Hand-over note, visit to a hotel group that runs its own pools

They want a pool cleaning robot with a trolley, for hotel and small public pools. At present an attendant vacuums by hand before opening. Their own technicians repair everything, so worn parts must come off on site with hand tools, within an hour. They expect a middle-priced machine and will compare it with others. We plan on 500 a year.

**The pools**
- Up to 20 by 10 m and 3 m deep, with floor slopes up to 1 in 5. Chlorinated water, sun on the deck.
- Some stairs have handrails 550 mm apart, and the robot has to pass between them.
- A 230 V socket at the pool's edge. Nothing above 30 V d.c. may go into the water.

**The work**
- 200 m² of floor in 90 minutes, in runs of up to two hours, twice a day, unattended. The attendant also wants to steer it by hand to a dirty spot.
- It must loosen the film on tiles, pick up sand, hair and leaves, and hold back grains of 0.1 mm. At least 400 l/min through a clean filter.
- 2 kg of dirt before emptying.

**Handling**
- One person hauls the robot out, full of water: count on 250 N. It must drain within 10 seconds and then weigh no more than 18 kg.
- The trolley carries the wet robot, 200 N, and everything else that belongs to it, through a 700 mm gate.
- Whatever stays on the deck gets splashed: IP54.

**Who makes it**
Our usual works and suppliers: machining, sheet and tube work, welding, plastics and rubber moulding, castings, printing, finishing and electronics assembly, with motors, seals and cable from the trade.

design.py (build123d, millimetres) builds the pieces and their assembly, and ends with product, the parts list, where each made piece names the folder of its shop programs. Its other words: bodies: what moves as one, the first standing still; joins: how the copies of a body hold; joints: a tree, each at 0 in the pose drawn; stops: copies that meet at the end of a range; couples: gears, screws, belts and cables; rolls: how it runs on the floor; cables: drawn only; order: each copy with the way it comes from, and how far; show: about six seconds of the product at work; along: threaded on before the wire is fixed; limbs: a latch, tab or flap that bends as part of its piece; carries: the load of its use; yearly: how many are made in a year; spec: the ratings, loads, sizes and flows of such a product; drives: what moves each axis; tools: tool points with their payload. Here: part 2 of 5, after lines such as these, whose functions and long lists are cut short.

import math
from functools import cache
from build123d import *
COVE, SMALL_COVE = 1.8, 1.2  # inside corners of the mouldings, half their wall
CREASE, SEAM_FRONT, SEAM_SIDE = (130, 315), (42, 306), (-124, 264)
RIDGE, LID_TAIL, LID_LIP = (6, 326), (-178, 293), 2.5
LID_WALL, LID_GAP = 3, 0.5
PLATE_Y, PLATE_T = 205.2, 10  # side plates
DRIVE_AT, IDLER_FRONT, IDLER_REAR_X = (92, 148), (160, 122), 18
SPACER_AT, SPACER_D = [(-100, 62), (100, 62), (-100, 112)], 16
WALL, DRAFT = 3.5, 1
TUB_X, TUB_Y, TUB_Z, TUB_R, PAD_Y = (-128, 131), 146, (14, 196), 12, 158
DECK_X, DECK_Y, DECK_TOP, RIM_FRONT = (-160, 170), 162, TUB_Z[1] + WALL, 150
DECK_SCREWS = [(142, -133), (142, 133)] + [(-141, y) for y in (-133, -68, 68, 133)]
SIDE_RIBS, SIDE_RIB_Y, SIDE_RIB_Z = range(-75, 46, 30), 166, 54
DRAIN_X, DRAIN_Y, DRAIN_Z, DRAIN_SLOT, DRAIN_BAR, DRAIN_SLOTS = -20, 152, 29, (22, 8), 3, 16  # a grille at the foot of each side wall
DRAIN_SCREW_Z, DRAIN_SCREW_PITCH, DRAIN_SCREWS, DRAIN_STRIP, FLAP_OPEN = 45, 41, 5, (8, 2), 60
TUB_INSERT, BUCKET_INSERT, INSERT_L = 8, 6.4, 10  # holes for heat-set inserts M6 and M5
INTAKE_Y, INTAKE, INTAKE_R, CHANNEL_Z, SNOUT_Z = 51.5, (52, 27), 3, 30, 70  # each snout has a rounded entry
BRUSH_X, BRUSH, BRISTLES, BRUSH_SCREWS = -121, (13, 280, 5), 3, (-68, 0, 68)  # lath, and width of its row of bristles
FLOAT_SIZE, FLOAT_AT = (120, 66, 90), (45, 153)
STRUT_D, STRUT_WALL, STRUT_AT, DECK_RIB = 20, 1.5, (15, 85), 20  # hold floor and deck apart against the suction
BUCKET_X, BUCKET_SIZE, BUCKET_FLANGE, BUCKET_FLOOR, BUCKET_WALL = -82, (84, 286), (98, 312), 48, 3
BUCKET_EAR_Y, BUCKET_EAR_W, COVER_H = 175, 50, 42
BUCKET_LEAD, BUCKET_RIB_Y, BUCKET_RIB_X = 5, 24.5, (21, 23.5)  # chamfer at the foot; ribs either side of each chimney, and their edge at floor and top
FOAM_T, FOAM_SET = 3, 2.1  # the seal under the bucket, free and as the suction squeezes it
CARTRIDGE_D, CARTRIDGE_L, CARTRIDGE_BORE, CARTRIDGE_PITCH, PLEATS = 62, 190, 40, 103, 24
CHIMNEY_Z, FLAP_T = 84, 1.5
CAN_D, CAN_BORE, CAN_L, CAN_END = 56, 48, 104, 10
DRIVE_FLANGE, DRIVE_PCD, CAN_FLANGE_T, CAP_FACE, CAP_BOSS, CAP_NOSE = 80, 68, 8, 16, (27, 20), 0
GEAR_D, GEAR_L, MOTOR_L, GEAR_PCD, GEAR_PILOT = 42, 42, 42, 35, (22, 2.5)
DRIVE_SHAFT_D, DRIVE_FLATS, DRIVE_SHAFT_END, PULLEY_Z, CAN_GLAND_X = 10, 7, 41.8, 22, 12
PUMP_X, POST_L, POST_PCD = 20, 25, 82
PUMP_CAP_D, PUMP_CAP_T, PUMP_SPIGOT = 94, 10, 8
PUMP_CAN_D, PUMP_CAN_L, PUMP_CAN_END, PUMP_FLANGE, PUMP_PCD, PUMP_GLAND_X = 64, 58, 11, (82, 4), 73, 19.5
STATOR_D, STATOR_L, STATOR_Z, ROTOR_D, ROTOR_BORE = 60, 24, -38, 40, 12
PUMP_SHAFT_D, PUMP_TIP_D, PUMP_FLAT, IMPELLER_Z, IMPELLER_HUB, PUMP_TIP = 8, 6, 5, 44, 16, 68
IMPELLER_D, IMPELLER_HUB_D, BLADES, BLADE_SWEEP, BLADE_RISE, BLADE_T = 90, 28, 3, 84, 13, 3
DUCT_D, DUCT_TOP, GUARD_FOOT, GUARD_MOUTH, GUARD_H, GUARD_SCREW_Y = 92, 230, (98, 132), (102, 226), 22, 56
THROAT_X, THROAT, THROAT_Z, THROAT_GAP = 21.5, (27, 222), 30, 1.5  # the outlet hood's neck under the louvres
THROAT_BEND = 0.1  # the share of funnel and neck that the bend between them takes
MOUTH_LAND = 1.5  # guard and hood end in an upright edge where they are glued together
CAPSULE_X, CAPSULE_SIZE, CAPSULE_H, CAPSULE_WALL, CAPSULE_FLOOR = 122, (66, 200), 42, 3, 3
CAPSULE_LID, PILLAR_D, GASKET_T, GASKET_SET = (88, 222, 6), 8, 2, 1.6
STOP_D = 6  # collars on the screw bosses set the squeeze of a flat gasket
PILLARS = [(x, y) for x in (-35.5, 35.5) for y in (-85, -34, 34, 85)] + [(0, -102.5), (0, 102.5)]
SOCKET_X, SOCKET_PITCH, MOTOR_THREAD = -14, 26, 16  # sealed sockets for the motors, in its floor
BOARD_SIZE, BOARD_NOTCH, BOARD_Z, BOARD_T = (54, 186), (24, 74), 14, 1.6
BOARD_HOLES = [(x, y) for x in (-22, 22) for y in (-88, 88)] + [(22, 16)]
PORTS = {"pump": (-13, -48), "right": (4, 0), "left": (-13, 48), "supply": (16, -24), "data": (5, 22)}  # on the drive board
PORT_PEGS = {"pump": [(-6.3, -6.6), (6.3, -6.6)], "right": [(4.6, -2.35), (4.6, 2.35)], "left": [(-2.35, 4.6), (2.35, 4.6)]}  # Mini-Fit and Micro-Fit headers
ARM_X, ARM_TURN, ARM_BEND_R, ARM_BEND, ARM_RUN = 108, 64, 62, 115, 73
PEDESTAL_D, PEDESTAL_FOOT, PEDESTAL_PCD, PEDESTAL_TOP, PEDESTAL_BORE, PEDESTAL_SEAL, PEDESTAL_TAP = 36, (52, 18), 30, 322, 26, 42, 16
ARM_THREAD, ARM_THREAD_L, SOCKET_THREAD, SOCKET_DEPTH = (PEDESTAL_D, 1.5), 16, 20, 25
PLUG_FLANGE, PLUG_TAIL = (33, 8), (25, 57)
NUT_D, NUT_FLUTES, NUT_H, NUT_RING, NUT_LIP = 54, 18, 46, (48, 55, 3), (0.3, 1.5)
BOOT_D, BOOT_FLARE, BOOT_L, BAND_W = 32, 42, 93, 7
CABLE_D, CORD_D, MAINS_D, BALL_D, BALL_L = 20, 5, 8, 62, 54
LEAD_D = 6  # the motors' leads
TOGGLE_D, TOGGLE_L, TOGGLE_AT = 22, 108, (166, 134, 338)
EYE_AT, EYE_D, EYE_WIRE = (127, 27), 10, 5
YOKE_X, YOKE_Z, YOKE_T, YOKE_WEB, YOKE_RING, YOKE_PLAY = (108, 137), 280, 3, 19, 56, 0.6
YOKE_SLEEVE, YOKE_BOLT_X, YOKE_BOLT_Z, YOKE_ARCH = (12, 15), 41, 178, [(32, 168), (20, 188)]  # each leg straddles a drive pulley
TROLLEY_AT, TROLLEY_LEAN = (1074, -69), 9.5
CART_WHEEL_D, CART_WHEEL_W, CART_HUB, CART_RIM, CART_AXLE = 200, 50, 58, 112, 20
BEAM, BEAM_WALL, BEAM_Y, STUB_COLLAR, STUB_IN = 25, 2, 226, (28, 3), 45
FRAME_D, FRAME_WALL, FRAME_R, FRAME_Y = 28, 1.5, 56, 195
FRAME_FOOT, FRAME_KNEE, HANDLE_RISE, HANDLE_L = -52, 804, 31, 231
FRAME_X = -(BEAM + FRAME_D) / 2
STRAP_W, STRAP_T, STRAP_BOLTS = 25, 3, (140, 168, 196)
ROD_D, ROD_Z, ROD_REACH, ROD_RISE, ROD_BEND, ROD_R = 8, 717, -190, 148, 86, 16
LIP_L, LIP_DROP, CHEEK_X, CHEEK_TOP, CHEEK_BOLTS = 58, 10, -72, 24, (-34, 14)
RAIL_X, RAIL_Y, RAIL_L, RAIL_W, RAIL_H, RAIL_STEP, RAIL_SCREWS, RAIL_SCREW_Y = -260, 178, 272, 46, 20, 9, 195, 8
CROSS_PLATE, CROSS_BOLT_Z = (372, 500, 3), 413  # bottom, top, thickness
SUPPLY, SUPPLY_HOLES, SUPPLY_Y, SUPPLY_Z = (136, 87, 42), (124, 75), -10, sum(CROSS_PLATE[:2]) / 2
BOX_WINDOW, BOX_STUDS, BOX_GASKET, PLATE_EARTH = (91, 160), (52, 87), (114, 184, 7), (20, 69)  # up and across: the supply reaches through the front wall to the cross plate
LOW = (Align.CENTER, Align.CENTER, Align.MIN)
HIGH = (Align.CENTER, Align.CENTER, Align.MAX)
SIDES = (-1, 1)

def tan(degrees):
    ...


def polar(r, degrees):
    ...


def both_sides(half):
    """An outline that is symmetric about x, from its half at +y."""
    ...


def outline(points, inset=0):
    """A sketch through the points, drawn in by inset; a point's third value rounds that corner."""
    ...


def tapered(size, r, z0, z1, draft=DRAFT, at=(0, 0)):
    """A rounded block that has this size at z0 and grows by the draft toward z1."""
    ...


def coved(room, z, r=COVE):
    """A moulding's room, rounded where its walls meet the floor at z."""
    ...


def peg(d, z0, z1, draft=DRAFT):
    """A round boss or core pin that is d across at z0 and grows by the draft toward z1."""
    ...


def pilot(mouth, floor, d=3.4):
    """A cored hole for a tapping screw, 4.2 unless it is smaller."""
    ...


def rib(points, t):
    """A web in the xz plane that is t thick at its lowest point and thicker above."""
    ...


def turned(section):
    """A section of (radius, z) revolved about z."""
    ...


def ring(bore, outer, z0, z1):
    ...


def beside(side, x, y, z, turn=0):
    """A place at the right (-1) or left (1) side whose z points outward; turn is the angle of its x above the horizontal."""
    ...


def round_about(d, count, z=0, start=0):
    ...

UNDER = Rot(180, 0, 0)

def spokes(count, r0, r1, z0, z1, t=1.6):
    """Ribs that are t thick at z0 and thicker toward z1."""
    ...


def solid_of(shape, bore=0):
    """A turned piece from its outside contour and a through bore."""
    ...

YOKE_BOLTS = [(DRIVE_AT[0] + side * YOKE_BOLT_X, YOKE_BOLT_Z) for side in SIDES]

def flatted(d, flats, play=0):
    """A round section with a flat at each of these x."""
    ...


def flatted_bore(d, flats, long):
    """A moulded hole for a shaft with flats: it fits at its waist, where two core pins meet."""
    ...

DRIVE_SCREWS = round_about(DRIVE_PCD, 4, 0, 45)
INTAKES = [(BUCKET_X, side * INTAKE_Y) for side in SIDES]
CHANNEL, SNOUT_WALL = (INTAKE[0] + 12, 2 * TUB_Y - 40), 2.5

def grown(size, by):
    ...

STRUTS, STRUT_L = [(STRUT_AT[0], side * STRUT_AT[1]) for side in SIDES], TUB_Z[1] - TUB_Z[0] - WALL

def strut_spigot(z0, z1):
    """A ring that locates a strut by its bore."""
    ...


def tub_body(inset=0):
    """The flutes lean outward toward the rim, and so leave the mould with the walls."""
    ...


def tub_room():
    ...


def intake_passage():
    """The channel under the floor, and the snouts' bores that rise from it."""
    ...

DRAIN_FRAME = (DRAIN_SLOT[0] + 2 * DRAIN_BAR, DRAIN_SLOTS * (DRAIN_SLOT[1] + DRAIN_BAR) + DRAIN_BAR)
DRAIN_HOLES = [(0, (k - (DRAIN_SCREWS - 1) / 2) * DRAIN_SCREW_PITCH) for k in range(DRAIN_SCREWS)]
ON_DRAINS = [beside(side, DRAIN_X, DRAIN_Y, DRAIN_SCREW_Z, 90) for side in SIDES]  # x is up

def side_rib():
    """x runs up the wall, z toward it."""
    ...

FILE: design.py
@cache
def make_chassis_tub():
    """The suction box; a channel across its floor feeds two snouts that enter the filter bucket. Ribs brace its walls against 0.17 bar."""
    top, stand, seat = TUB_Z[1], PAD_Y - TUB_Y + 2, TUB_Y - DRAIN_Y - 1
    grille = (DRAIN_Z - DRAIN_SCREW_Z, 0)
    with BuildPart() as part:
        add(tub_body())
        add(tapered((RIM_FRONT - DECK_X[0], 2 * PAD_Y), 10, top - WALL, top, at=((RIM_FRONT + DECK_X[0]) / 2, 0)))
        fillet(part.faces().filter_by(Plane.XY).sort_by(Axis.Z)[1].inner_wires()[0].edges(), SMALL_COVE)
        with Locations(*DECK_SCREWS):
            add(peg(8, top - 18, top - 1))
        for side, drain in zip(SIDES, ON_DRAINS):
            with Locations(beside(side, DRIVE_AT[0], PAD_Y, DRIVE_AT[1], 90)):
                add(peg(CAN_D + 4.5, 0, -stand))
                with Locations(*DRIVE_SCREWS):
                    add(peg(7.2, 0, -stand))
            with Locations(*[beside(side, x, PAD_Y, z) for x, z in SPACER_AT]):
                add(peg(2 * TUB_INSERT, 0, -stand))
            with Locations(*[beside(side, x, SIDE_RIB_Y, SIDE_RIB_Z, 90) * UNDER for x in SIDE_RIBS]):
                add(side_rib())
            with Locations(drain):
                add(tapered(DRAIN_FRAME, 2, 0, seat, at=grille))
                with Locations(*DRAIN_HOLES):
                    add(peg(7, 0, seat))
        add(tub_room(), mode=Mode.SUBTRACT)
        with Locations(*STRUTS):
            add(strut_spigot(TUB_Z[0] + WALL, TUB_Z[0] + WALL + 8))
        add(intake_passage(), mode=Mode.SUBTRACT)
        add([Pos(BRUSH_X, y) * pilot(TUB_Z[0], TUB_Z[0] + 8.5, 2.3) for y in BRUSH_SCREWS], mode=Mode.SUBTRACT)
        with Locations(*[(x, y, top) for x, y in DECK_SCREWS]):
            add(pilot(0, -15.5), mode=Mode.SUBTRACT)
        for side, drain in zip(SIDES, ON_DRAINS):
            with Locations(beside(side, DRIVE_AT[0], PAD_Y, DRIVE_AT[1], 90)):
                add(peg(CAN_D + 0.1, -stand - 3, 0, 0.6), mode=Mode.SUBTRACT)
                with Locations(*DRIVE_SCREWS):
                    add(pilot(0, -stand - 3), mode=Mode.SUBTRACT)
            with Locations(*[beside(side, x, PAD_Y, z) for x, z in SPACER_AT]):
                Cylinder(TUB_INSERT / 2, INSERT_L + 1.8, align=HIGH, mode=Mode.SUBTRACT)
            with Locations(drain):
                with Locations(*DRAIN_HOLES):
                    add(pilot(0, -7.5, 2.3), mode=Mode.SUBTRACT)
                with GridLocations(0, DRAIN_SLOT[1] + DRAIN_BAR, 1, DRAIN_SLOTS):
                    add(tapered(DRAIN_SLOT, 1.5, seat - WALL, 0, at=grille), mode=Mode.SUBTRACT)
    return part.part


def drain_blank(low, high, r):
    with BuildSketch() as sketch:
        with Locations(((low + high) / 2, 0)):
            RectangleRounded(high - low, DRAIN_FRAME[1], r)
        with Locations(*DRAIN_HOLES):
            Circle(3.2 / 2, mode=Mode.SUBTRACT)
    return sketch.sketch


def drain_flap_outline():
    return drain_blank(DRAIN_Z - DRAIN_SCREW_Z - DRAIN_FRAME[0] / 2, DRAIN_STRIP[0] / 2 + 1, 2)


@cache
def make_drain_flap():
    """The suction holds it shut; out of the pool the water pushes it open, and the tub empties in about four seconds."""
    with BuildPart() as part:
        extrude(drain_flap_outline(), amount=FLAP_T)
    return part.part


def drain_strip_outline():
    return drain_blank(-DRAIN_STRIP[0] / 2, DRAIN_STRIP[0] / 2, 2)


@cache
def make_drain_strip():
    with BuildPart() as part:
        extrude(drain_strip_outline(), amount=DRAIN_STRIP[1])
    return part.part


POSTS = round_about(POST_PCD, 4, 0, 45)
CAPSULE_FEET = [at for at in PILLARS if abs(at[1]) == 85]
GUARD_SCREWS = [(PUMP_X, side * GUARD_SCREW_Y) for side in SIDES]


def make_deck():
    """Closes the tub; carries the bucket's seat, the pump duct and the capsule."""
    under = TUB_Z[1]
    with BuildPart() as part:
        add(tapered((DECK_X[1] - DECK_X[0], 2 * DECK_Y), 10, DECK_TOP, under, at=(sum(DECK_X) / 2, 0)))
        with Locations(*[(PUMP_X + 20, side * (TUB_Y - 1.8)) for side in SIDES]):  # lips that locate it in the tub, and back the tub's rim
            add(tapered((140, 2), 0.5, under - 5, under + 1))
        add(tapered((2, 2 * (TUB_Y - TUB_R - 4)), 0.5, under - 5, under + 1, at=(TUB_X[1] - 1.8, 0)))
        add(tapered((2, 2 * TUB_Y - 10), 0.5, under - DECK_RIB, under + 1, 0.6, (BUCKET_X + BUCKET_SIZE[0] / 2 + 4, 0)))  # under the bucket's seat
        with Locations(*STRUTS):
            add(strut_spigot(under, under - 8))
        with Locations((PUMP_X, 0)):
            add(turned([(0, under), (DUCT_D / 2 + 6, under), (DUCT_D / 2 + 6, DECK_TOP), (DUCT_D / 2 + 3.2, DECK_TOP, COVE), (DUCT_D / 2 + 2.8, DUCT_TOP), (0, DUCT_TOP)]))
        with Locations(*GUARD_SCREWS):
            add(peg(8, DUCT_TOP, under + 1))
        add(tapered((2, 2 * GUARD_SCREW_Y - 5), 0.5, DUCT_TOP - 4, under + 1, 0.6, (PUMP_X, 0)))
        with Locations((PUMP_X, 0)):
            add(peg(DUCT_D, under, DUCT_TOP, 0.6), mode=Mode.SUBTRACT)
        with BuildSketch(Plane((PUMP_X, 0, under))):
            with PolarLocations(POST_PCD / 2 + 3, len(POSTS), 45):
                SlotCenterToCenter(6, 11)
        extrude(amount=WALL, taper=DRAFT)
        add(tapered(grown(BUCKET_SIZE, 0.2), 10.2, under, DECK_TOP, at=(BUCKET_X, 0)), mode=Mode.SUBTRACT)
        add(tapered((SOCKET_PITCH + 2, 3 * SOCKET_PITCH + 2), 13, under, DECK_TOP, at=(CAPSULE_X + SOCKET_X, 0)), mode=Mode.SUBTRACT)
        with Locations(*DECK_SCREWS, *[(CAPSULE_X + x, y) for x, y in CAPSULE_FEET], *[Pos(PUMP_X) * at for at in POSTS]):
            add(peg(4.5, under, DECK_TOP), mode=Mode.SUBTRACT)
        with Locations(*GUARD_SCREWS):
            add(pilot(DUCT_TOP, under + 3), mode=Mode.SUBTRACT)
    return part.part


def guard_funnel(inset=0):
    land = [] if inset else [(grown(GUARD_MOUTH, -MOUTH_LAND * tan(DRAFT)), 0, GUARD_H - MOUTH_LAND)]
    with BuildPart() as part:
        for size, across, z in ((GUARD_FOOT, 2.4 * inset, 0), *land, (GUARD_MOUTH, 1.2 * inset, GUARD_H)):
            with BuildSketch(Plane.XY.offset(z)):
                RectangleRounded(size[0] - 2 * inset, size[1] - 2 * across, 14 - inset)
        loft(ruled=True)
        split(bisect_by=Plane.XY.offset(inset * 1.2))
    return part.part


def make_outlet_guard():
    """A finger guard over the impeller, in a funnel that spreads the jet."""
    with BuildPart() as part:
        add(guard_funnel())
        add(guard_funnel(2.5), mode=Mode.SUBTRACT)
        with BuildSketch():
            for k in range(4):
                with BuildSketch():
                    Circle(DUCT_D / 2 - 0.5 - 10 * k)
                    Circle(DUCT_D / 2 - 8.5 - 10 * k, mode=Mode.SUBTRACT)
            with PolarLocations(0, 3, 30):
                Rectangle(DUCT_D, 2.5, mode=Mode.SUBTRACT)
            with Locations(*[(0, y) for _, y in GUARD_SCREWS]):
                Circle(4.5 / 2)
        extrude(amount=3, mode=Mode.SUBTRACT)
    return part.part


OUTLET_AT = (PUMP_X, 0, DUCT_TOP + GUARD_H)


def between(a, b, share):
    return [u + (v - u) * share for u, v in zip(a, b)]


def outlet_body(inset=0):
    """A funnel that bends smoothly into a neck, whose top follows the underside of the louvres."""
    rear, front = (Vector(x, 0, z - LID_WALL - THROAT_GAP) - Vector(OUTLET_AT) for x, z in (RIDGE, (SEAM_FRONT[0] - LID_GAP, SEAM_FRONT[1] + LID_LIP)))
    neck = THROAT_X - PUMP_X
    mouth = [(*grown(GUARD_MOUTH, -1.5 * inset), 14, 0, 0)]
    if not inset:
        mouth.append((*grown(GUARD_MOUTH, -MOUTH_LAND * tan(DRAFT)), 14, 0, MOUTH_LAND))
    waist = (*grown(THROAT, -inset), 6, neck, THROAT_Z - 0.6 * inset)
    top = (*grown(THROAT, -inset - 0.6), 5.4, neck, rear.Z + 2)
    below, above = between(waist, mouth[-1], THROAT_BEND), between(waist, top, THROAT_BEND)
    knee = between(waist, between(below, above, 0.5), 0.5)
    with BuildPart() as part:
        for rows, ruled in (([*mouth, below], True), ([below, knee, above], False), ([above, top], True)):
            for length, width, r, x, z in rows:
                with BuildSketch(Plane((x, 0, z))):
                    RectangleRounded(length, width, r - inset)
            loft(ruled=ruled)
        split(bisect_by=Plane(rear, z_dir=(front - rear).cross(Vector(0, 1, 0))), keep=Keep.BOTTOM)
    return part.part


def make_outlet_hood():
    """Leads the jet from the guard up to the louvres."""
    with BuildPart() as part:
        add(outlet_body())
        add(outlet_body(2.2), mode=Mode.SUBTRACT)
    return part.part


def make_float():
    with BuildPart() as part:
        Box(*FLOAT_SIZE, align=LOW)
    return part.part


# ======== Filter

BUCKET_SEAT = DECK_TOP + FOAM_SET
BUCKET_TOP = BUCKET_SEAT + BUCKET_WALL
CARTRIDGES = [k * CARTRIDGE_PITCH for k in (-1, 0, 1)]
FLAP_SCREWS = [(-INTAKE[0] / 2 + 2, y) for y in (-6, 6)]
HANDLE_PITCH, FLAP_ROOT = 104, -INTAKE[0] / 2 + 7


def bucket_flange(z0, z1):
    with BuildPart() as part:
        with BuildSketch(Plane.XY.offset(z0)):
            RectangleRounded(*BUCKET_FLANGE, 14)
            RectangleRounded(BUCKET_EAR_W, 2 * BUCKET_EAR_Y + 16, 12)
        extrude(amount=z1 - z0)
    return part.part


def chimneys(wall):
    return [tapered(grown(INTAKE, SNOUT_WALL + 0.05 + wall), 6.5 + wall, CHIMNEY_Z - 3 + (3 if wall else 0), BUCKET_FLOOR, at=(0, y)) for _, y in INTAKES]


def bucket_ribs():
    """They brace the long walls when the cartridges clog."""
    low, high = BUCKET_RIB_X
    web = UNDER * rib([(low, -BUCKET_FLOOR), (BUCKET_SIZE[0] / 2, -BUCKET_FLOOR), (BUCKET_SIZE[0] / 2, -DECK_TOP), (high + 8, -DECK_TOP), (high, 20 - DECK_TOP)], 1.2)
    return [Pos(0, y + side * BUCKET_RIB_Y) * Rot(0, 0, turn) * web for _, y in INTAKES for side in SIDES for turn in (0, 180)]


@cache
def bucket_room():
    with BuildPart() as part:
        add(tapered(grown(BUCKET_SIZE, -BUCKET_WALL), 10 - BUCKET_WALL, BUCKET_TOP, BUCKET_FLOOR + BUCKET_WALL, -DRAFT))
        chamfer(part.edges().group_by(Axis.Z)[0], BUCKET_LEAD - 2)
        add([*chimneys(BUCKET_WALL), *bucket_ribs()], mode=Mode.SUBTRACT)
    return part.part


def make_filter_bucket():
    """Dirty water rises through two chimneys; it leaves through the cartridges and the floor. Its chamfered foot finds the deck's opening."""
    with BuildPart() as part:
        add(tapered(BUCKET_SIZE, 10, BUCKET_TOP, BUCKET_FLOOR, -DRAFT))
        chamfer(part.edges().group_by(Axis.Z)[0], BUCKET_LEAD)
        add(bucket_flange(BUCKET_SEAT, BUCKET_TOP))
        with Locations(*[(0, side * BUCKET_EAR_Y) for side in SIDES]):
            add(peg(2 * BUCKET_INSERT, BUCKET_TOP - INSERT_L - 1, BUCKET_TOP - 1))
            add(peg(BUCKET_INSERT, BUCKET_TOP - INSERT_L - 1, BUCKET_TOP, 0), mode=Mode.SUBTRACT)
        add([bucket_room(), *chimneys(0)], mode=Mode.SUBTRACT)
        add([tapered(grown(INTAKE, SNOUT_WALL + 0.5), 7, BUCKET_FLOOR + 1.5, BUCKET_FLOOR, 45, (0, y)) for _, y in INTAKES], mode=Mode.SUBTRACT)  # flared mouths, which find the intakes' lips
        with BuildSketch(Plane.XY.offset(CHIMNEY_Z)):
            with Locations(*[(0, y) for _, y in INTAKES]):
                with Locations((4, 0)):
                    RectangleRounded(INTAKE[0] - 5, INTAKE[1] + 2, 4)
        extrude(amount=-3, mode=Mode.SUBTRACT)
        with Locations(*[(x, y + at) for _, at in INTAKES for x, y in FLAP_SCREWS]):
            add(peg(5.8, CHIMNEY_Z - 10.5, CHIMNEY_Z - 1))
            add(pilot(CHIMNEY_Z, CHIMNEY_Z - 9, 2.3), mode=Mode.SUBTRACT)
        with Locations(*[(0, y, BUCKET_FLOOR) for y in CARTRIDGES]):
            Cylinder(CARTRIDGE_BORE / 2, BUCKET_WALL, align=LOW, mode=Mode.SUBTRACT)
    return part.part


def cover_room():
    return tapered(grown(BUCKET_SIZE, -BUCKET_WALL), 10 - BUCKET_WALL, 0, COVER_H - BUCKET_WALL, -3)


def make_bucket_cover():
    """Needs no seal: what leaks in here still passes the cartridges."""
    with BuildPart() as part:
        add([tapered(BUCKET_SIZE, 10, 0, COVER_H, -3), bucket_flange(0, BUCKET_WALL)])
        add(cover_room(), mode=Mode.SUBTRACT)
        with Locations(*[(0, side * y) for side in SIDES for y in (BUCKET_EAR_Y, HANDLE_PITCH / 2)]):
            Cylinder(5.5 / 2, COVER_H, align=LOW, mode=Mode.SUBTRACT)
    return part.part


def deck_gasket_outline():
    with BuildSketch() as sketch:
        RectangleRounded(*BUCKET_FLANGE, 14)
        RectangleRounded(*grown(BUCKET_SIZE, 0.5), 10.5, mode=Mode.SUBTRACT)
    return sketch.sketch


def make_deck_gasket():
    with BuildPart() as part:
        extrude(deck_gasket_outline(), amount=FOAM_T)
    return part.part


def flap_outline():
    with BuildSketch() as sketch:
        RectangleRounded(*grown(INTAKE, 5), 6)
        with Locations(*FLAP_SCREWS):
            Circle(3.2 / 2, mode=Mode.SUBTRACT)
    return sketch.sketch


def make_flap():
    with BuildPart() as part:
        extrude(flap_outline(), amount=FLAP_T)
    return part.part


@cache
def make_cartridge():
    long = CARTRIDGE_L
    with BuildPart() as part:
        extrude(outline([polar(CARTRIDGE_D / 2 - (0.5, 10)[k % 2], k * 180 / PLEATS) for k in range(2 * PLEATS)]), amount=long, dir=(0, 0, 1))
        with Locations((0, 0, 4), (0, 0, long - 4)):
            Cylinder(CARTRIDGE_D / 2, 8)
        Cylinder(CARTRIDGE_BORE / 2 + 0.3, 6, align=HIGH)  # the rubber spigot squeezes into the floor
        add(peg(CARTRIDGE_BORE - 4, -6, long - 4, 0), mode=Mode.SUBTRACT)
    return part.part


def make_bucket_handle():
    with BuildPart() as part:
        with BuildSketch(Plane.YZ):
            RectangleRounded(HANDLE_PITCH + 14, 64, 12)
            RectangleRounded(HANDLE_PITCH - 14, 48, 6, mode=Mode.SUBTRACT)
        extrude(amount=8, both=True)
        split(bisect_by=Plane.XY)
        with Locations(*[(0, side * HANDLE_PITCH / 2) for side in SIDES]):
            Cylinder(2.5, 12, align=LOW, mode=Mode.SUBTRACT)
    return part.part


# ======== Side drives

ORING_CORD, ORING_SET, ORING_GROOVE = 2, 1.6, 2.8
SEAL_RING_T, SEAL_RING_SET = 1.5, 1.2  # the flat rings under glands and sockets, free and squeezed
CAN_SCREWS, GEAR_SCREWS = round_about(DRIVE_PCD, 4), round_about(GEAR_PCD, 4, 0, 45)
DRIVE_BEARING, DRIVE_SEAL = (10, 22, 6), (10, 19, 7)
DRIVE_BEARING_Z = CAP_NOSE + GEAR_PILOT[1]
SEAL_LIP = 1.5
DRIVE_SEAL_Z = CAP_BOSS[1] - SEAL_LIP - DRIVE_SEAL[2]
DRIVE_ORING_Z = CAP_NOSE + 4
CAN_SHAPE = [(DRIVE_FLANGE / 2, CAN_FLANGE_T), (DRIVE_FLANGE / 2, 0), (CAN_D / 2, 0), (CAN_D / 2, 1 - CAN_L), (CAN_D / 2 - 1, -CAN_L)]
CAN_ROOM = [(CAN_BORE / 2 + 0.6, CAN_FLANGE_T), (CAN_BORE / 2, CAN_FLANGE_T - 1.5), (CAN_BORE / 2, CAN_END - CAN_L)]
CAP_SHAPE = [(CAN_BORE / 2 - 0.55, CAP_NOSE), (CAN_BORE / 2 - 0.05, CAP_NOSE + 0.5), (CAN_BORE / 2 - 0.05, CAN_FLANGE_T), (DRIVE_FLANGE / 2, CAN_FLANGE_T),
             (DRIVE_FLANGE / 2, CAP_FACE), (CAP_BOSS[0] / 2, CAP_FACE), (CAP_BOSS[0] / 2, CAP_BOSS[1])]


def stepped_bore(bearing, seal, low, seat, high):
    """From the dry side: the bearing's seat, the seal's seat, and a lip that the seal stops on."""
    r, waist, lip = bearing[1] / 2 - 0.03, seal[1] / 2, seal[1] / 2 - 2
    return [(r + 0.4, low), (r, low + 0.4), (r, seat), (waist + 0.3, seat), (waist, seat + 0.8), (waist, high - SEAL_LIP), (lip, high - SEAL_LIP), (lip, high)]


CAP_BORE = stepped_bore(DRIVE_BEARING, DRIVE_SEAL, CAP_NOSE, DRIVE_BEARING_Z + DRIVE_BEARING[2], CAP_BOSS[1])


def oring_groove(bore, z):
    return ring(bore - 2 * ORING_SET, bore + 1, z - ORING_GROOVE / 2, z + ORING_GROOVE / 2)


@cache
def make_drive_can():
    with BuildPart() as part:
        add(turned([*CAN_SHAPE, (0, -CAN_L), (0, CAN_END - CAN_L), *reversed(CAN_ROOM)]))
        for places, d in ((DRIVE_SCREWS, 4.5), (CAN_SCREWS, 4)):
            with Locations(*places):
                Cylinder(d / 2, CAN_FLANGE_T, align=LOW, mode=Mode.SUBTRACT)
        with Locations((CAN_GLAND_X, 0, -CAN_L)):
            Cylinder(6, CAN_END, align=LOW, mode=Mode.SUBTRACT)  # M12 x 1.5
    return part.part


@cache
def make_drive_cap():
    with BuildPart() as part:
        add(turned(CAP_SHAPE + CAP_BORE[::-1]))
        add(oring_groove(CAN_BORE, DRIVE_ORING_Z), mode=Mode.SUBTRACT)
        with Locations(*DRIVE_SCREWS, *CAN_SCREWS, *GEAR_SCREWS):
            Cylinder(4.5 / 2, 2 * CAP_FACE, mode=Mode.SUBTRACT)
    return part.part


@cache
def make_gearbox():
    with BuildPart() as part:
        add(turned([(0, -GEAR_L), (GEAR_D / 2, -GEAR_L), (GEAR_D / 2, 0), (GEAR_PILOT[0] / 2 - 0.03, 0), (GEAR_PILOT[0] / 2 - 0.03, GEAR_PILOT[1]), (9, GEAR_PILOT[1]), (9, 1), (5.05, 1), (5.05, -12.1), (0, -12.1)]))
        with Locations(*GEAR_SCREWS):
            Cylinder(2, 11, align=HIGH, mode=Mode.SUBTRACT)
    return part.part


def make_drive_motor():
    with BuildPart() as part:
        add(solid_of([(GEAR_D / 2 - 2, -GEAR_L - MOTOR_L), (GEAR_D / 2 - 0.2, 2 - GEAR_L - MOTOR_L), (GEAR_D / 2 - 0.2, -GEAR_L)]))
        with Locations((CAN_GLAND_X, 0, -GEAR_L - MOTOR_L)):
            Box(8, 16, 3, align=HIGH)  # keyed plug for phases and Hall sensors
    return part.part


def make_drive_shaft():
    with BuildPart() as part:
        add(peg(DRIVE_SHAFT_D, CAP_NOSE - 12, PULLEY_Z, 0))
        extrude(Plane.XY.offset(PULLEY_Z) * flatted(DRIVE_SHAFT_D, [side * DRIVE_FLATS / 2 for side in SIDES]), amount=DRIVE_SHAFT_END - PULLEY_Z)
        with Locations((0, 0, DRIVE_SHAFT_END)):
            Cylinder(2, 12, align=HIGH, mode=Mode.SUBTRACT)
    return part.part


# ======== Pump

PUMP_AT = (PUMP_X, 0, TUB_Z[1] - POST_L - PUMP_CAP_T)
PUMP_BEARING, PUMP_SEAL = (8, 22, 7), (8, 19, 7)
PUMP_SCREWS, PUMP_FLOOR = round_about(PUMP_PCD, 4), PUMP_CAN_END - PUMP_CAN_L
PUMP_SEAL_Z, PUMP_ORING_Z, LOWER_BEARING_Z = PUMP_CAP_T - SEAL_LIP - PUMP_SEAL[2], -PUMP_SPIGOT / 2, PUMP_FLOOR - PUMP_BEARING[2]
PUMP_CAN_SHAPE = [(PUMP_FLANGE[0] / 2, 0), (PUMP_FLANGE[0] / 2, -PUMP_FLANGE[1]), (PUMP_CAN_D / 2, -PUMP_FLANGE[1]), (PUMP_CAN_D / 2, 2 - PUMP_CAN_L), (PUMP_CAN_D / 2 - 2, -PUMP_CAN_L)]
PUMP_CAN_ROOM = [(STATOR_D / 2 + 0.5, 0), (STATOR_D / 2 + 0.02, -1.2), (STATOR_D / 2 + 0.02, STATOR_Z), (STATOR_D / 2 - 1.5, STATOR_Z), (STATOR_D / 2 - 1.5, PUMP_FLOOR),
                 (PUMP_BEARING[1] / 2 + 0.4, PUMP_FLOOR), (PUMP_BEARING[1] / 2 - 0.005, PUMP_FLOOR - 0.4), (PUMP_BEARING[1] / 2 - 0.005, LOWER_BEARING_Z), (9, LOWER_BEARING_Z), (9, LOWER_BEARING_Z - 1.5)]
PUMP_CAP_SHAPE = [(STATOR_D / 2 - 0.55, -PUMP_SPIGOT), (STATOR_D / 2 - 0.05, 0.5 - PUMP_SPIGOT), (STATOR_D / 2 - 0.05, 0), (PUMP_CAP_D / 2, 0), (PUMP_CAP_D / 2, PUMP_CAP_T - 1), (PUMP_CAP_D / 2 - 1, PUMP_CAP_T)]
PUMP_CAP_BORE = stepped_bore(PUMP_BEARING, PUMP_SEAL, -PUMP_SPIGOT, PUMP_BEARING[2] - PUMP_SPIGOT + 0.2, PUMP_CAP_T)
ROTOR_Z = STATOR_Z - 1
PUMP_SHAFT_SHAPE = [(PUMP_SHAFT_D / 2 - 0.4, LOWER_BEARING_Z), (PUMP_SHAFT_D / 2, LOWER_BEARING_Z + 0.4), (PUMP_SHAFT_D / 2, PUMP_FLOOR), (5.2, PUMP_FLOOR), (5.2, ROTOR_Z - 3), (7, ROTOR_Z - 3), (7, ROTOR_Z),
                    (ROTOR_BORE / 2 - 0.02, ROTOR_Z), (ROTOR_BORE / 2 - 0.02, -12), (5.2, -11), (5.2, -PUMP_SPIGOT), (PUMP_SHAFT_D / 2, -PUMP_SPIGOT), (PUMP_SHAFT_D / 2, IMPELLER_Z - 1),
                    (PUMP_SHAFT_D / 2 - 0.3, IMPELLER_Z), (PUMP_TIP_D / 2, IMPELLER_Z), (PUMP_TIP_D / 2, PUMP_TIP - 0.7), (PUMP_TIP_D / 2 - 0.7, PUMP_TIP)]


def make_pump_can():
    with BuildPart() as part:
        add(turned([*PUMP_CAN_SHAPE, (0, -PUMP_CAN_L), (0, PUMP_CAN_ROOM[-1][1]), *reversed(PUMP_CAN_ROOM)]))
        with Locations(*PUMP_SCREWS):
            Cylinder(4.5 / 2, PUMP_FLANGE[1], align=HIGH, mode=Mode.SUBTRACT)
        with Locations((PUMP_GLAND_X, 0, -PUMP_CAN_L)):
            Cylinder(6, PUMP_CAN_END, align=LOW, mode=Mode.SUBTRACT)  # M12 x 1.5
    return part.part


def make_pump_cap():
    with BuildPart() as part:
        add(turned(PUMP_CAP_SHAPE + PUMP_CAP_BORE[::-1]))
        add(oring_groove(STATOR_D, PUMP_ORING_Z), mode=Mode.SUBTRACT)
        with Locations(*PUMP_SCREWS, *POSTS):
            Cylinder(2, PUMP_CAP_T, align=LOW, mode=Mode.SUBTRACT)  # M4
    return part.part


def make_pump_shaft():
    with BuildPart() as part:
        add(solid_of(PUMP_SHAFT_SHAPE))
        with Locations((PUMP_FLAT - PUMP_TIP_D / 2, 0, IMPELLER_Z)):
            Box(PUMP_TIP_D, PUMP_TIP_D, PUMP_TIP - IMPELLER_Z, align=(Align.MIN, Align.CENTER, Align.MIN), mode=Mode.SUBTRACT)
    return part.part


def make_stator():
    inner, outer = ROTOR_D / 2 + 0.6, STATOR_D / 2
    with BuildPart() as part:
        add(turned([(inner + 1, -5), (outer - 3, -5), (outer - 2, -4), (outer - 2, 0), (outer, 0), (outer, STATOR_L), (outer - 2, STATOR_L), (outer - 2, STATOR_L + 4), (outer - 3, STATOR_L + 5),
                    (inner + 1, STATOR_L + 5), (inner, STATOR_L), (inner, 0)]))
        with Locations((0, 0, STATOR_L / 2)):
            with PolarLocations(inner, 12):
                Box(2.4, 1.2, STATOR_L + 10, mode=Mode.SUBTRACT)
    return part.part


def make_rotor():
    return ring(ROTOR_BORE, ROTOR_D, 0, STATOR_L + 2)


def blade_underside(r0, r1, lap=0):
    """A screw surface from hub to tip."""
    steps = [(-lap + k * (BLADE_SWEEP + 2 * lap) / 8) for k in range(9)]
    return Face.make_surface_from_curves(*[Edge.make_spline([Vector(*polar(r, a), BLADE_RISE * a / BLADE_SWEEP) for a in steps]) for r in (r0, r1)])


BLADE_ROOT = IMPELLER_HUB_D / 2 - 1.2


def impeller_pocket():
    """The hub is cored out from below."""
    r = IMPELLER_HUB_D / 2 - 2.4
    return turned([(5.5, 0), (r, 0), (r - 0.3, IMPELLER_HUB - 2.6), (5.7, IMPELLER_HUB - 2.6)])


def make_impeller():
    """It lifts the water when it turns clockwise, seen from above."""
    with BuildPart() as part:
        add(peg(IMPELLER_HUB_D, 0, IMPELLER_HUB, -0.6))
        add(impeller_pocket(), mode=Mode.SUBTRACT)
        add(spokes(6, 5, IMPELLER_HUB_D / 2 - 2, 1.5, IMPELLER_HUB - 2, 1.2))
        with PolarLocations(0, BLADES):
            add(Solid.extrude(blade_underside(BLADE_ROOT, IMPELLER_D / 2), (0, 0, BLADE_T - 0.2)).moved(Pos(0, 0, 0.1)))
        add(flatted_bore(PUMP_TIP_D, [PUMP_FLAT - PUMP_TIP_D / 2], IMPELLER_HUB), mode=Mode.SUBTRACT)
    return part.part


@cache
def make_post():
    with BuildPart() as part:
        with BuildSketch():
            RegularPolygon(3.5, 6, major_radius=False)
            Circle(2, mode=Mode.SUBTRACT)
        extrude(amount=POST_L)
        add(peg(4, -8, POST_L - 10, 0))
    return part.part


# ======== Electronics capsule

CAPSULE_LID_Z = DECK_TOP + CAPSULE_H + GASKET_SET
CAPSULE_TOP = CAPSULE_LID_Z + CAPSULE_LID[2]
PEDESTAL_SCREWS = round_about(PEDESTAL_PCD, 4, 0, 45)
MOTOR_SOCKETS = {port: (SOCKET_X, k * SOCKET_PITCH) for k, port in enumerate(("pump", "right", "left"), -1)}
WIRE_HOLE = 16


def capsule_room():
    return coved(tapered(grown(CAPSULE_SIZE, -CAPSULE_WALL), 5, CAPSULE_H, CAPSULE_FLOOR, -0.6), CAPSULE_FLOOR)


def make_capsule():
    with BuildPart() as part:
        add(tapered(CAPSULE_SIZE, 8, CAPSULE_H, 0, -0.6))
        with Locations(*PILLARS):
            add([peg(PILLAR_D, CAPSULE_H, 0, -0.6), peg(STOP_D, CAPSULE_H + GASKET_SET, CAPSULE_H)])
        add(capsule_room(), mode=Mode.SUBTRACT)
        with Locations(*PILLARS):
            add([pilot(CAPSULE_H + GASKET_SET, CAPSULE_H / 2 + 1.5), pilot(0, CAPSULE_H / 2 - 1.5)], mode=Mode.SUBTRACT)
        with Locations(*BOARD_HOLES):
            add(peg(6, BOARD_Z, 1))
            add(pilot(BOARD_Z, 3, 2.4), mode=Mode.SUBTRACT)
        with Locations((PORTS["supply"][0] + 8, PORTS["supply"][1])):  # backs the terminal
            add(peg(3, BOARD_Z, 1))
        with Locations(*MOTOR_SOCKETS.values()):
            Cylinder(MOTOR_THREAD / 2 + 0.1, CAPSULE_FLOOR, align=LOW, mode=Mode.SUBTRACT)
    return part.part


def capsule_gasket_outline():
    with BuildSketch() as sketch:
        RectangleRounded(*CAPSULE_LID[:2], 12)
        RectangleRounded(*grown(CAPSULE_SIZE, -CAPSULE_WALL), 5, mode=Mode.SUBTRACT)
        with Locations(*PILLARS):
            Circle(STOP_D / 2 + 0.2, mode=Mode.SUBTRACT)
    return sketch.sketch


def make_capsule_gasket():
    with BuildPart() as part:
        extrude(capsule_gasket_outline(), amount=GASKET_T)
    return part.part


LID_HOLES = [*[Pos(at) for at in PILLARS], *[Pos(ARM_X - CAPSULE_X) * at for at in PEDESTAL_SCREWS]]


def capsule_lid_blank():
    with BuildSketch() as sketch:
        RectangleRounded(*CAPSULE_LID[:2], 12)
        with Locations((ARM_X - CAPSULE_X, 0)):
            Circle(WIRE_HOLE / 2, mode=Mode.SUBTRACT)
    return sketch.sketch


def make_capsule_lid():
    """Cools the electronics in the pool's water. It has no threads, and is anodised all over."""
    with BuildPart() as part:
        extrude(capsule_lid_blank(), amount=CAPSULE_LID[2])
        with Locations(*LID_HOLES):
            Cylinder(4.5 / 2, CAPSULE_LID[2], align=LOW, mode=Mode.SUBTRACT)
    return part.part


def drive_board_outline():
    with BuildSketch() as sketch:
        Rectangle(*BOARD_SIZE)
        with Locations((-BOARD_SIZE[0] / 2, 0)):
            Rectangle(2 * BOARD_NOTCH[0], BOARD_NOTCH[1], mode=Mode.SUBTRACT)  # the leads rise here
        fillet(sketch.vertices(), 2)
    return sketch.sketch


def board(shape, holes):
    with BuildPart() as part:
        extrude(shape, amount=BOARD_T)
        with Locations(*holes):
            Cylinder(3.2 / 2, 3 * BOARD_T, mode=Mode.SUBTRACT)
    return part.part

def make_drive_board():
    with BuildPart() as part:
        add(board(drive_board_outline(), BOARD_HOLES))
        for port, pegs in PORT_PEGS.items():
            with Locations(*[Pos(PORTS[port]) * Pos(at) for at in pegs]):
                Cylinder(3 / 2, 3 * BOARD_T, mode=Mode.SUBTRACT)
    return part.part


MOTOR_PLUG_Z, MOTOR_PLUG_END, MOTOR_SOCKET_END = (-6.5, -14), -46, 7


def keyed_nose(d, z0, z1, play=0):
    """A socket's nose with its key."""
    with BuildPart() as part:
        add(peg(d + 2 * play, z0, z1, 0))
        with Locations((d / 2, 0, z0)):
            Box(2 + 2 * play, 2 + 2 * play, z1 - z0, align=LOW)
    return part.part


@cache
def make_motor_socket():
    """From the inner face of the capsule's floor; its flange bears on a sealing ring."""
    r, end = MOTOR_THREAD / 2, MOTOR_PLUG_Z[1]
    with BuildPart() as part:
        add(solid_of([(r - 0.6, end), (r, end + 0.6), (r, SEAL_RING_SET), (r + 2.5, SEAL_RING_SET), (r + 2.5, 4), (r - 2, 4), (r - 2, MOTOR_SOCKET_END)]))
        add(keyed_nose(10, end, end + 7, 0.05), mode=Mode.SUBTRACT)
    return part.part


@cache
def make_motor_plug():
    r, (top, seat) = MOTOR_THREAD / 2, MOTOR_PLUG_Z
    with BuildPart() as part:
        add(solid_of([(LEAD_D / 2 + 1, MOTOR_PLUG_END), (r, MOTOR_PLUG_END + 10), (r, seat - 6), (r + 2, seat - 6), (r + 2, top)]))
        add(peg(MOTOR_THREAD, seat, top, 0), mode=Mode.SUBTRACT)
        add(keyed_nose(10, seat, seat + 6.5))
    return part.part


# ======== Cable arm

PEDESTAL_H = PEDESTAL_TOP - CAPSULE_TOP
ARM_THREAD_Z, THREAD_RELIEF, SOCKET_Z = PEDESTAL_H - ARM_THREAD_L, 3, PEDESTAL_H - SOCKET_DEPTH
RELIEF_Z, SOCKET_CORE, SOCKET_TAP, SOCKET_NOSE, PLUG_ORING_Z = ARM_THREAD_Z - 2 - THREAD_RELIEF, SOCKET_THREAD - 1.5, 13, (17, 14), 19
PEDESTAL_SHAPE = [(PEDESTAL_FOOT[0] / 2, 0), (PEDESTAL_FOOT[0] / 2, PEDESTAL_FOOT[1]), (PEDESTAL_D / 2, PEDESTAL_FOOT[1]), (PEDESTAL_D / 2, PEDESTAL_H - 1), (PEDESTAL_D / 2 - 1, PEDESTAL_H)]
PEDESTAL_ROOM = [(PEDESTAL_BORE / 2 + 0.7, PEDESTAL_H), (PEDESTAL_BORE / 2, PEDESTAL_H - 2), (PEDESTAL_BORE / 2, SOCKET_Z), (SOCKET_CORE / 2, SOCKET_Z)]
FOOT_GROOVE = (PEDESTAL_SEAL + ORING_CORD - ORING_GROOVE, PEDESTAL_SEAL + ORING_CORD + ORING_GROOVE)
NUT_Z, NUT_ROOF, NUT_NECK = CAPSULE_TOP + ARM_THREAD_Z, ARM_THREAD_L + PLUG_FLANGE[1], PLUG_TAIL[0] + 1
NUT_SHAPE = [(NUT_D / 2, NUT_LIP[1] + NUT_RING[2]), (NUT_D / 2, 27), (NUT_D / 2 - 3, 32), (NUT_D / 2 - 3, 35), (BOOT_FLARE / 2 - 2, NUT_H)]
NUT_SEAT = [(NUT_RING[0] / 2 + dr, z) for dr, z in ((-0.3, 0), (NUT_LIP[0], NUT_LIP[1] - 0.3), (NUT_LIP[0], NUT_LIP[1]), (0, NUT_LIP[1]), (0, NUT_SHAPE[0][1]))]
FLUTE_D, FLUTE_DEPTH, FLUTE_L = 6, 1.2, 22
FLUTES = round_about(NUT_D + FLUTE_D - 2 * FLUTE_DEPTH, NUT_FLUTES)


def make_pedestal():
    """A sealed riser on the capsule's lid, which brings the socket up through the housing's window.."""
    with BuildPart() as part:
        add(turned([*PEDESTAL_SHAPE, *PEDESTAL_ROOM, (SOCKET_CORE / 2, 0)]))
        add(peg(SOCKET_THREAD, SOCKET_Z - SOCKET_TAP, SOCKET_Z, 0), mode=Mode.SUBTRACT)  # M20 x 1.5
        add([ring(PEDESTAL_D - 2.2, PEDESTAL_D, RELIEF_Z, RELIEF_Z + THREAD_RELIEF), ring(*FOOT_GROOVE, 0, ORING_SET)], mode=Mode.SUBTRACT)
        with Locations(*PEDESTAL_SCREWS):
            Cylinder(2, PEDESTAL_TAP, align=LOW, mode=Mode.SUBTRACT)  # M4
    return part.part


def make_robot_socket():
    with BuildPart() as part:
        add(solid_of([(7, -14), (7, -10), (SOCKET_THREAD / 2, -10), (SOCKET_THREAD / 2, 0), (12.5, 0), (12.5, 3)]))
        add(keyed_nose(SOCKET_NOSE[0], 3, SOCKET_NOSE[1]))
    return part.part


def make_robot_plug():
    """Moulded on the floating cable; an O-ring seals its spigot in the pedestal."""
    r, (flange, thick), (tail, long) = PEDESTAL_BORE / 2 - 0.05, PLUG_FLANGE, PLUG_TAIL
    neck = SOCKET_DEPTH + thick
    with BuildPart() as part:
        add(solid_of([(r - 0.8, 3.5), (r, 4.5), (r, SOCKET_DEPTH), (flange / 2, SOCKET_DEPTH), (flange / 2, neck), (tail / 2, neck), (tail / 2, neck + long - 3), (tail / 2 - 2, neck + long)]))
        add([keyed_nose(SOCKET_NOSE[0], 3, SOCKET_NOSE[1] + 0.5, 0.1), oring_groove(PEDESTAL_BORE, PLUG_ORING_Z), peg(CABLE_D, neck, neck + long, 0)], mode=Mode.SUBTRACT)
    return part.part


def make_arm_nut():
    """The plug's coupling nut: turned by hand, it draws the plug's flange onto the pedestal."""
    with BuildPart() as part:
        add(solid_of(NUT_SEAT + NUT_SHAPE, NUT_NECK))
        Cylinder(ARM_THREAD[0] / 2, ARM_THREAD_L + 2, align=LOW, mode=Mode.SUBTRACT)
        Cylinder((ARM_THREAD[0] - ARM_THREAD[1]) / 2, NUT_ROOF, align=LOW, mode=Mode.SUBTRACT)
        with Locations(*FLUTES):
            Cylinder(FLUTE_D / 2, FLUTE_L, align=LOW, mode=Mode.SUBTRACT)
    return part.part


def make_nut_ring():
    """Pushed over the lip of the nut, whose acetal gives; it keeps the mouth from spreading."""
    return ring(*NUT_RING[:2], 0, NUT_RING[2])


BOOT_Z = NUT_Z + NUT_H + 1
TAIL_END = PEDESTAL_TOP + PLUG_FLANGE[1] + PLUG_TAIL[1] - BOOT_Z
ARM_PLACE = Location((ARM_X, 0, BOOT_Z + BOOT_L), (0, 0, ARM_TURN))


def on_arch(angle):
    """A place on the cable's arch whose z runs along the cable."""
    return ARM_PLACE * Pos(ARM_BEND_R) * Rot(0, angle, 0) * Pos(-ARM_BEND_R)


ARCH_START, ARCH_END = PEDESTAL_TOP + PLUG_FLANGE[1] - BOOT_Z - BOOT_L, ARM_RUN + BALL_L / 2 + 10


def make_cable_arch():
    with BuildPart() as part:
        with BuildLine():
            Line((0, 0, ARCH_START), (0, 0, 0))
            bend = [ARM_PLACE.inverse() * on_arch(k * ARM_BEND / 2) for k in range(3)]
            ThreePointArc(*[at.position for at in bend])
            Line(bend[-1].position, (bend[-1] * Pos(0, 0, ARCH_END)).position)
        with BuildSketch(Plane.XY.offset(ARCH_START)):
            Circle(CABLE_D / 2)
        sweep()
    return part.part


def boot_room():
    grip = PLUG_TAIL[0] / 2 - 0.7
    return turned([(0, 0), (BOOT_FLARE / 2 - 3, 0), (grip, 15), (grip, TAIL_END), (CABLE_D / 2, BOOT_L - 15), (CABLE_D / 2, BOOT_L), (0, BOOT_L)])


def make_boot():
    """The cable's bend relief."""
    with BuildPart() as part:
        add(solid_of([(BOOT_FLARE / 2, 0), (BOOT_D / 2 + 1, 17), (BOOT_D / 2, 33), (BOOT_D / 2 - 0.5, BOOT_L - BAND_W - 1), (BOOT_D / 2 - 1.5, BOOT_L - BAND_W - 1), (BOOT_D / 2 - 1.5, BOOT_L)]))
        add(boot_room(), mode=Mode.SUBTRACT)
    return part.part


def make_band():
    with BuildPart() as part:
        add(ring(BOOT_D - 3, BOOT_D - 1.6, 0, BAND_W))
        with Locations((BOOT_D / 2 + 0.2, 0, BAND_W / 2)):
            Box(3, 7, BAND_W)  # the crimped ear
    return part.part


BALL_WALL, BALL_RIM, BALL_SQUEEZE, BALL_EYE = 2.5, (1.5, 2.5), 0.8, (-14, -36)
BALL_SCREWS = [(0, side * 20) for side in SIDES]


@cache
def ball_body(inset=0):
    """Half a barrel about x."""
    long, r = BALL_L / 2 - inset, BALL_D / 2 - inset
    with BuildPart() as part:
        with BuildSketch():
            with BuildLine():
                Polyline((-long + 1, r - 12), (-long, 0), (long, 0), (long - 1, r - 12))
                ThreePointArc((-long + 1, r - 12), (0, r), (long - 1, r - 12))
            make_face()
        revolve(axis=Axis.X, revolution_arc=180)
    return part.part


def ball_rim():
    """A bead along the parting."""
    (proud, high), long, r = BALL_RIM, BALL_L / 2 - 1.5, BALL_D / 2
    with BuildPart() as part:
        with BuildSketch():
            with BuildLine():
                for side in SIDES:
                    ThreePointArc((-long, side * (r + proud - 11)), (0, side * (r + proud)), (long, side * (r + proud - 11)))
                    Line((side * long, 11 - r - proud), (side * long, r + proud - 11))
            make_face()
        extrude(amount=high)
    return part.part


def ball_saddles():
    """With the halves screwed face to face, they squeeze the cable's jacket."""
    return [Rot(0, 90 * end, 0) * peg(CABLE_D - BALL_SQUEEZE, 2, 2 * BALL_L, 0) for end in SIDES]


def ball_wells():
    return [Pos(at) * peg(8.5, 6, BALL_D / 2) for at in BALL_SCREWS]


def ball_half(screwed):
    """A half of the cable clamp, with the eye for the lifting cord: wells for the screws' heads, or bosses for their threads."""
    eye = (BALL_EYE[0], BALL_EYE[1] if screwed else -BALL_EYE[1])
    with BuildPart() as inner:
        with Locations(*BALL_SCREWS):
            add(peg(12.5 if screwed else 8, 0, BALL_D / 2, DRAFT))
        with Locations((-8, 0), (8, 0)):
            add(tapered((1.6, 26), 0.5, 0, BALL_D / 2, 0.6))
        add(ball_body(BALL_WALL / 2), mode=Mode.INTERSECT)
    with BuildPart() as part:
        add([ball_body(), ball_rim(), tapered((18, 24), 8, 4, 0, 2, (eye[0], eye[1] * 0.88))])
        add(ball_body(BALL_WALL), mode=Mode.SUBTRACT)
        add(inner.part)
        add([*ball_saddles(), Pos(eye) * peg(CORD_D + 3, 0, 4), *(ball_wells() if screwed else [])], mode=Mode.SUBTRACT)
        with Locations(*BALL_SCREWS):
            add(peg(4.5, 0, 6) if screwed else pilot(0, 22), mode=Mode.SUBTRACT)
    return part.part


@cache
def make_clamp_front():
    return ball_half(True)


@cache
def make_clamp_back():
    return ball_half(False)


TOGGLE_SHAPE = [(TOGGLE_D / 2 - 2, -TOGGLE_L / 2), (TOGGLE_D / 2, 2 - TOGGLE_L / 2), (TOGGLE_D / 2, TOGGLE_L / 2 - 2), (TOGGLE_D / 2 - 2, TOGGLE_L / 2)]


def make_toggle():
    with BuildPart() as part:
        add(solid_of(TOGGLE_SHAPE))
        Cylinder((CORD_D + 0.5) / 2, TOGGLE_D + 2, rotation=(90, 0, 0), mode=Mode.SUBTRACT)
    return part.part


# ======== Lifting yoke

YOKE_LEG_Y = PLATE_Y - YOKE_SLEEVE[1]
EYES = [(EYE_AT[0], side * EYE_AT[1]) for side in SIDES]
EYE_Z = 4 + EYE_D / 2 + EYE_WIRE / 2


def yoke_sheet():
    """It takes the lifting cord to the side plates, and its ring steadies the pedestal against the cable's pull.."""
    t, (rear, front) = YOKE_T, YOKE_X
    root, corner, bent_at = YOKE_LEG_Y - 2 * t, front - 2 * t, YOKE_Z - t
    with BuildSketch() as base:
        add(outline(both_sides([(rear, root), (corner, root), (corner, root - 2 * t), (front, root - 2 * t)])))
        with Locations((ARM_X, 0)):
            Circle(YOKE_RING / 2)
        fillet([v for v in base.vertices() if abs(v.X - rear) < 0.1 and abs(v.Y) < YOKE_RING], 6)
        for places, d in (([(ARM_X, 0)], PEDESTAL_D + YOKE_PLAY), (EYES, 6.4)):
            with Locations(*places):
                Circle(d / 2, mode=Mode.SUBTRACT)
    half = root - 2 * t
    flanges = [((front, 0), 0, -90, -half, half, tab([(0, -half), (YOKE_WEB, -half), (YOKE_WEB, half), (0, half)], 3))]
    x, wide, foot = DRIVE_AT[0], YOKE_BOLT_X + 11, YOKE_ARCH[0][1]
    arch = [(x + u, z) for u, z in YOKE_ARCH] + [(x - u, z) for u, z in reversed(YOKE_ARCH)]
    leg = [(corner, bent_at), (corner, bent_at - 12), (x + wide, YOKE_BOLT_Z + 12), (x + wide, foot), *arch, (x - wide, foot), (x - wide, YOKE_BOLT_Z + 8), (rear, bent_at - 12), (rear, bent_at)]
    for side in SIDES:
        sketch = tab([(bent_at - z, -side * u) for u, z in leg], 4, [(bent_at - z, -side * u, 6.2) for u, z in YOKE_BOLTS])
        flanges.append(((0, side * root), 90 * side, -90, *sorted((-side * rear, -side * corner)), sketch))
    return base.sketch, flanges, t


def make_yoke():
    return folded(*yoke_sheet())


@cache
def make_eye_bolt():
    with BuildPart() as part:
        add(solid_of([(2.5, -13), (3, -12.5), (3, 0), (6, 0), (6, 2), (4, 3)]))
        with Locations(Location((0, 0, EYE_Z), (90, 0, 0))):
            Torus((EYE_D + EYE_WIRE) / 2, EYE_WIRE / 2)
    return part.part


# ======== Trolley

TROLLEY = Location((*TROLLEY_AT, CART_WHEEL_D / 2), (0, TROLLEY_LEAN, 0))
UPRIGHT_FRONT = FRAME_X - FRAME_D / 2
FRAME_CROSS_HOLES = (0, *STRAP_BOLTS, CROSS_BOLT_Z)


def frame_corners():
    reach, rise = polar(HANDLE_L, HANDLE_RISE)
    half = [(FRAME_X, FRAME_FOOT), (FRAME_X, FRAME_KNEE), (FRAME_X + reach, FRAME_KNEE + rise)]
    return [Vector(x, -FRAME_Y, z) for x, z in half] + [Vector(x, FRAME_Y, z) for x, z in reversed(half)]


def rod_corners():
    back, rise = polar(ROD_RISE, 180 - ROD_BEND)
    half = [(FRAME_X + FRAME_D / 2 + 8, ROD_Z), (ROD_REACH, ROD_Z), (ROD_REACH + back, ROD_Z + rise)]
    return [Vector(x, -FRAME_Y, z) for x, z in half] + [Vector(x, FRAME_Y, z) for x, z in reversed(half)]


def bent(corners, radius, d, wall=0):
    with BuildPart() as part:
        with BuildLine():
            FilletPolyline(*corners, radius=radius)
        with BuildSketch(Plane(corners[0], z_dir=corners[1] - corners[0])):
            Circle(d / 2)
            if wall:
                Circle(d / 2 - wall, mode=Mode.SUBTRACT)
        sweep()
    return part.part


def make_frame():
    with BuildPart() as part:
        add(bent(frame_corners(), FRAME_R, FRAME_D, FRAME_WALL))
        for side in SIDES:
            for z, d, turn in [(z, 6.6, (0, 90, 0)) for z in FRAME_CROSS_HOLES] + [(ROD_Z, ROD_D + 0.5, (0, 90, 0))] + [(z, 6.6, (90, 0, 0)) for z in CHEEK_BOLTS]:
                with Locations(Location((FRAME_X, side * FRAME_Y, z), turn)):
                    Cylinder(d / 2, FRAME_D + 2, mode=Mode.SUBTRACT)
    return part.part


ROD_THREAD_L = 50


def make_cable_rod():
    """The robot's cable is coiled over it. Bright cold-drawn bar, which yields at 450 MPa."""
    return bent(rod_corners(), ROD_R, ROD_D)


BEAM_R = 3


def make_axle_beam():
    with BuildPart() as part:
        with BuildSketch(Plane.XZ):
            RectangleRounded(BEAM, BEAM, BEAM_R)
            RectangleRounded(BEAM - 2 * BEAM_WALL, BEAM - 2 * BEAM_WALL, BEAM_R - BEAM_WALL, mode=Mode.SUBTRACT)
        extrude(amount=BEAM_Y, both=True)
        with Locations(*[Location((0, side * FRAME_Y, 0), (0, 90, 0)) for side in SIDES]):  # bolted to the uprights
            Cylinder(6.6 / 2, BEAM + 2, mode=Mode.SUBTRACT)
    return part.part


STUB_END, STUB_TAP = STUB_COLLAR[1] + CART_HUB + 0.6, 18
STUB_SHAPE = [(BEAM / 2 - BEAM_WALL - 1.1, -STUB_IN), (BEAM / 2 - BEAM_WALL - 0.1, 1 - STUB_IN), (BEAM / 2 - BEAM_WALL - 0.1, 0), (STUB_COLLAR[0] / 2, 0), (STUB_COLLAR[0] / 2, STUB_COLLAR[1]),
              (CART_AXLE / 2 - 0.08, STUB_COLLAR[1]), (CART_AXLE / 2 - 0.08, STUB_END - 1), (CART_AXLE / 2 - 1.08, STUB_END)]


def make_stub_axle():
    with BuildPart() as part:
        add(solid_of(STUB_SHAPE))
        with Locations((0, 0, STUB_END)):
            Cylinder(4, STUB_TAP, align=HIGH, mode=Mode.SUBTRACT)  # M8
        with Locations(Location((0, 0, FRAME_Y - BEAM_Y), (0, 90, 0))):
            Cylinder(6.6 / 2, BEAM, mode=Mode.SUBTRACT)
    return part.part


def strap_outline():
    """x runs up the upright."""
    with BuildSketch() as sketch:
        add(outline([(BEAM / 2, -STRAP_W / 2), (STRAP_BOLTS[-1] + 14, -STRAP_W / 2), (STRAP_BOLTS[-1] + 14, STRAP_W / 2), (BEAM / 2, STRAP_W / 2)]))
        fillet(sketch.vertices().group_by(Axis.X)[-1], 6)
        with Locations(*[(z, 0) for z in STRAP_BOLTS]):
            Circle(6.6 / 2, mode=Mode.SUBTRACT)
    return sketch.sketch


def make_strap():
    with BuildPart() as part:
        extrude(strap_outline(), amount=STRAP_T)
    return part.part


SUPPLY_SCREWS = [(SUPPLY_Z + z * SUPPLY_HOLES[1] / 2, SUPPLY_Y + y * SUPPLY_HOLES[0] / 2) for y in SIDES for z in SIDES]
PLATE_STUDS = [(SUPPLY_Z + z * BOX_STUDS[0], y * BOX_STUDS[1]) for y in (-1, 0, 1) for z in (-1, 0, 1) if y or z]
PLATE_EARTH_AT = (SUPPLY_Z + PLATE_EARTH[0], PLATE_EARTH[1])


def cross_plate_outline():
    """x runs up the uprights. It carries the box, and gives the supply's heat to the air. Its anodising parts it from the stainless frame."""
    low, high, _ = CROSS_PLATE
    with BuildSketch() as sketch:
        with Locations(((low + high) / 2, 0)):
            RectangleRounded(high - low, 2 * FRAME_Y + FRAME_D, 6)
        with Locations(*[(CROSS_BOLT_Z, side * FRAME_Y) for side in SIDES]):
            Circle(6.6 / 2, mode=Mode.SUBTRACT)
        with Locations(*SUPPLY_SCREWS):
            Circle(4.2 / 2, mode=Mode.SUBTRACT)
        with Locations(*PLATE_STUDS, PLATE_EARTH_AT):
            Circle(4 / 2, mode=Mode.SUBTRACT)
    return sketch.sketch


def make_cross_plate():
    with BuildPart() as part:
        extrude(cross_plate_outline(), amount=CROSS_PLATE[2])
    return part.part


def folded(base, flanges, t):
    """Sheet from z = 0 to t, with bends of inside radius t. A flange is (root, heading, angle, from, to, sketch):
    the bend starts at the root and runs from..to to the left of the heading; the sketch's x starts where the bend ends."""
    with BuildPart() as part:
        extrude(base, amount=t, dir=(0, 0, 1))
        for root, heading, angle, low, high, sketch in flanges:
            place, centre = Location(root, (0, 0, heading)), 2 * t if angle > 0 else -t
            section = Plane.YZ * outline([(low, 0), (high, 0), (high, t), (low, t)])
            add(place * Solid.revolve(section.face(), abs(angle), Axis((0, 0, centre), (0, -angle, 0))))
            add(place * Pos(0, 0, centre) * Rot(0, -angle, 0) * Pos(0, 0, -centre) * Solid.extrude(sketch.face(), (0, 0, t)))
    return part.part


def tab(points, r, holes=()):
    """A flange's outline, whose free corners are rounded, with holes (x, y, d)."""
    with BuildSketch() as sketch:
        add(outline(points))
        fillet([v for v in sketch.vertices() if v.X > 1], r)
        for x, y, d in holes:
            with Locations((x, y)):
                Circle(d / 2, mode=Mode.SUBTRACT)
    return sketch.sketch


RAIL_BOLTS = [(RAIL_X + end * RAIL_SCREWS / 2, side * (RAIL_Y + RAIL_SCREW_Y)) for end in SIDES for side in SIDES]
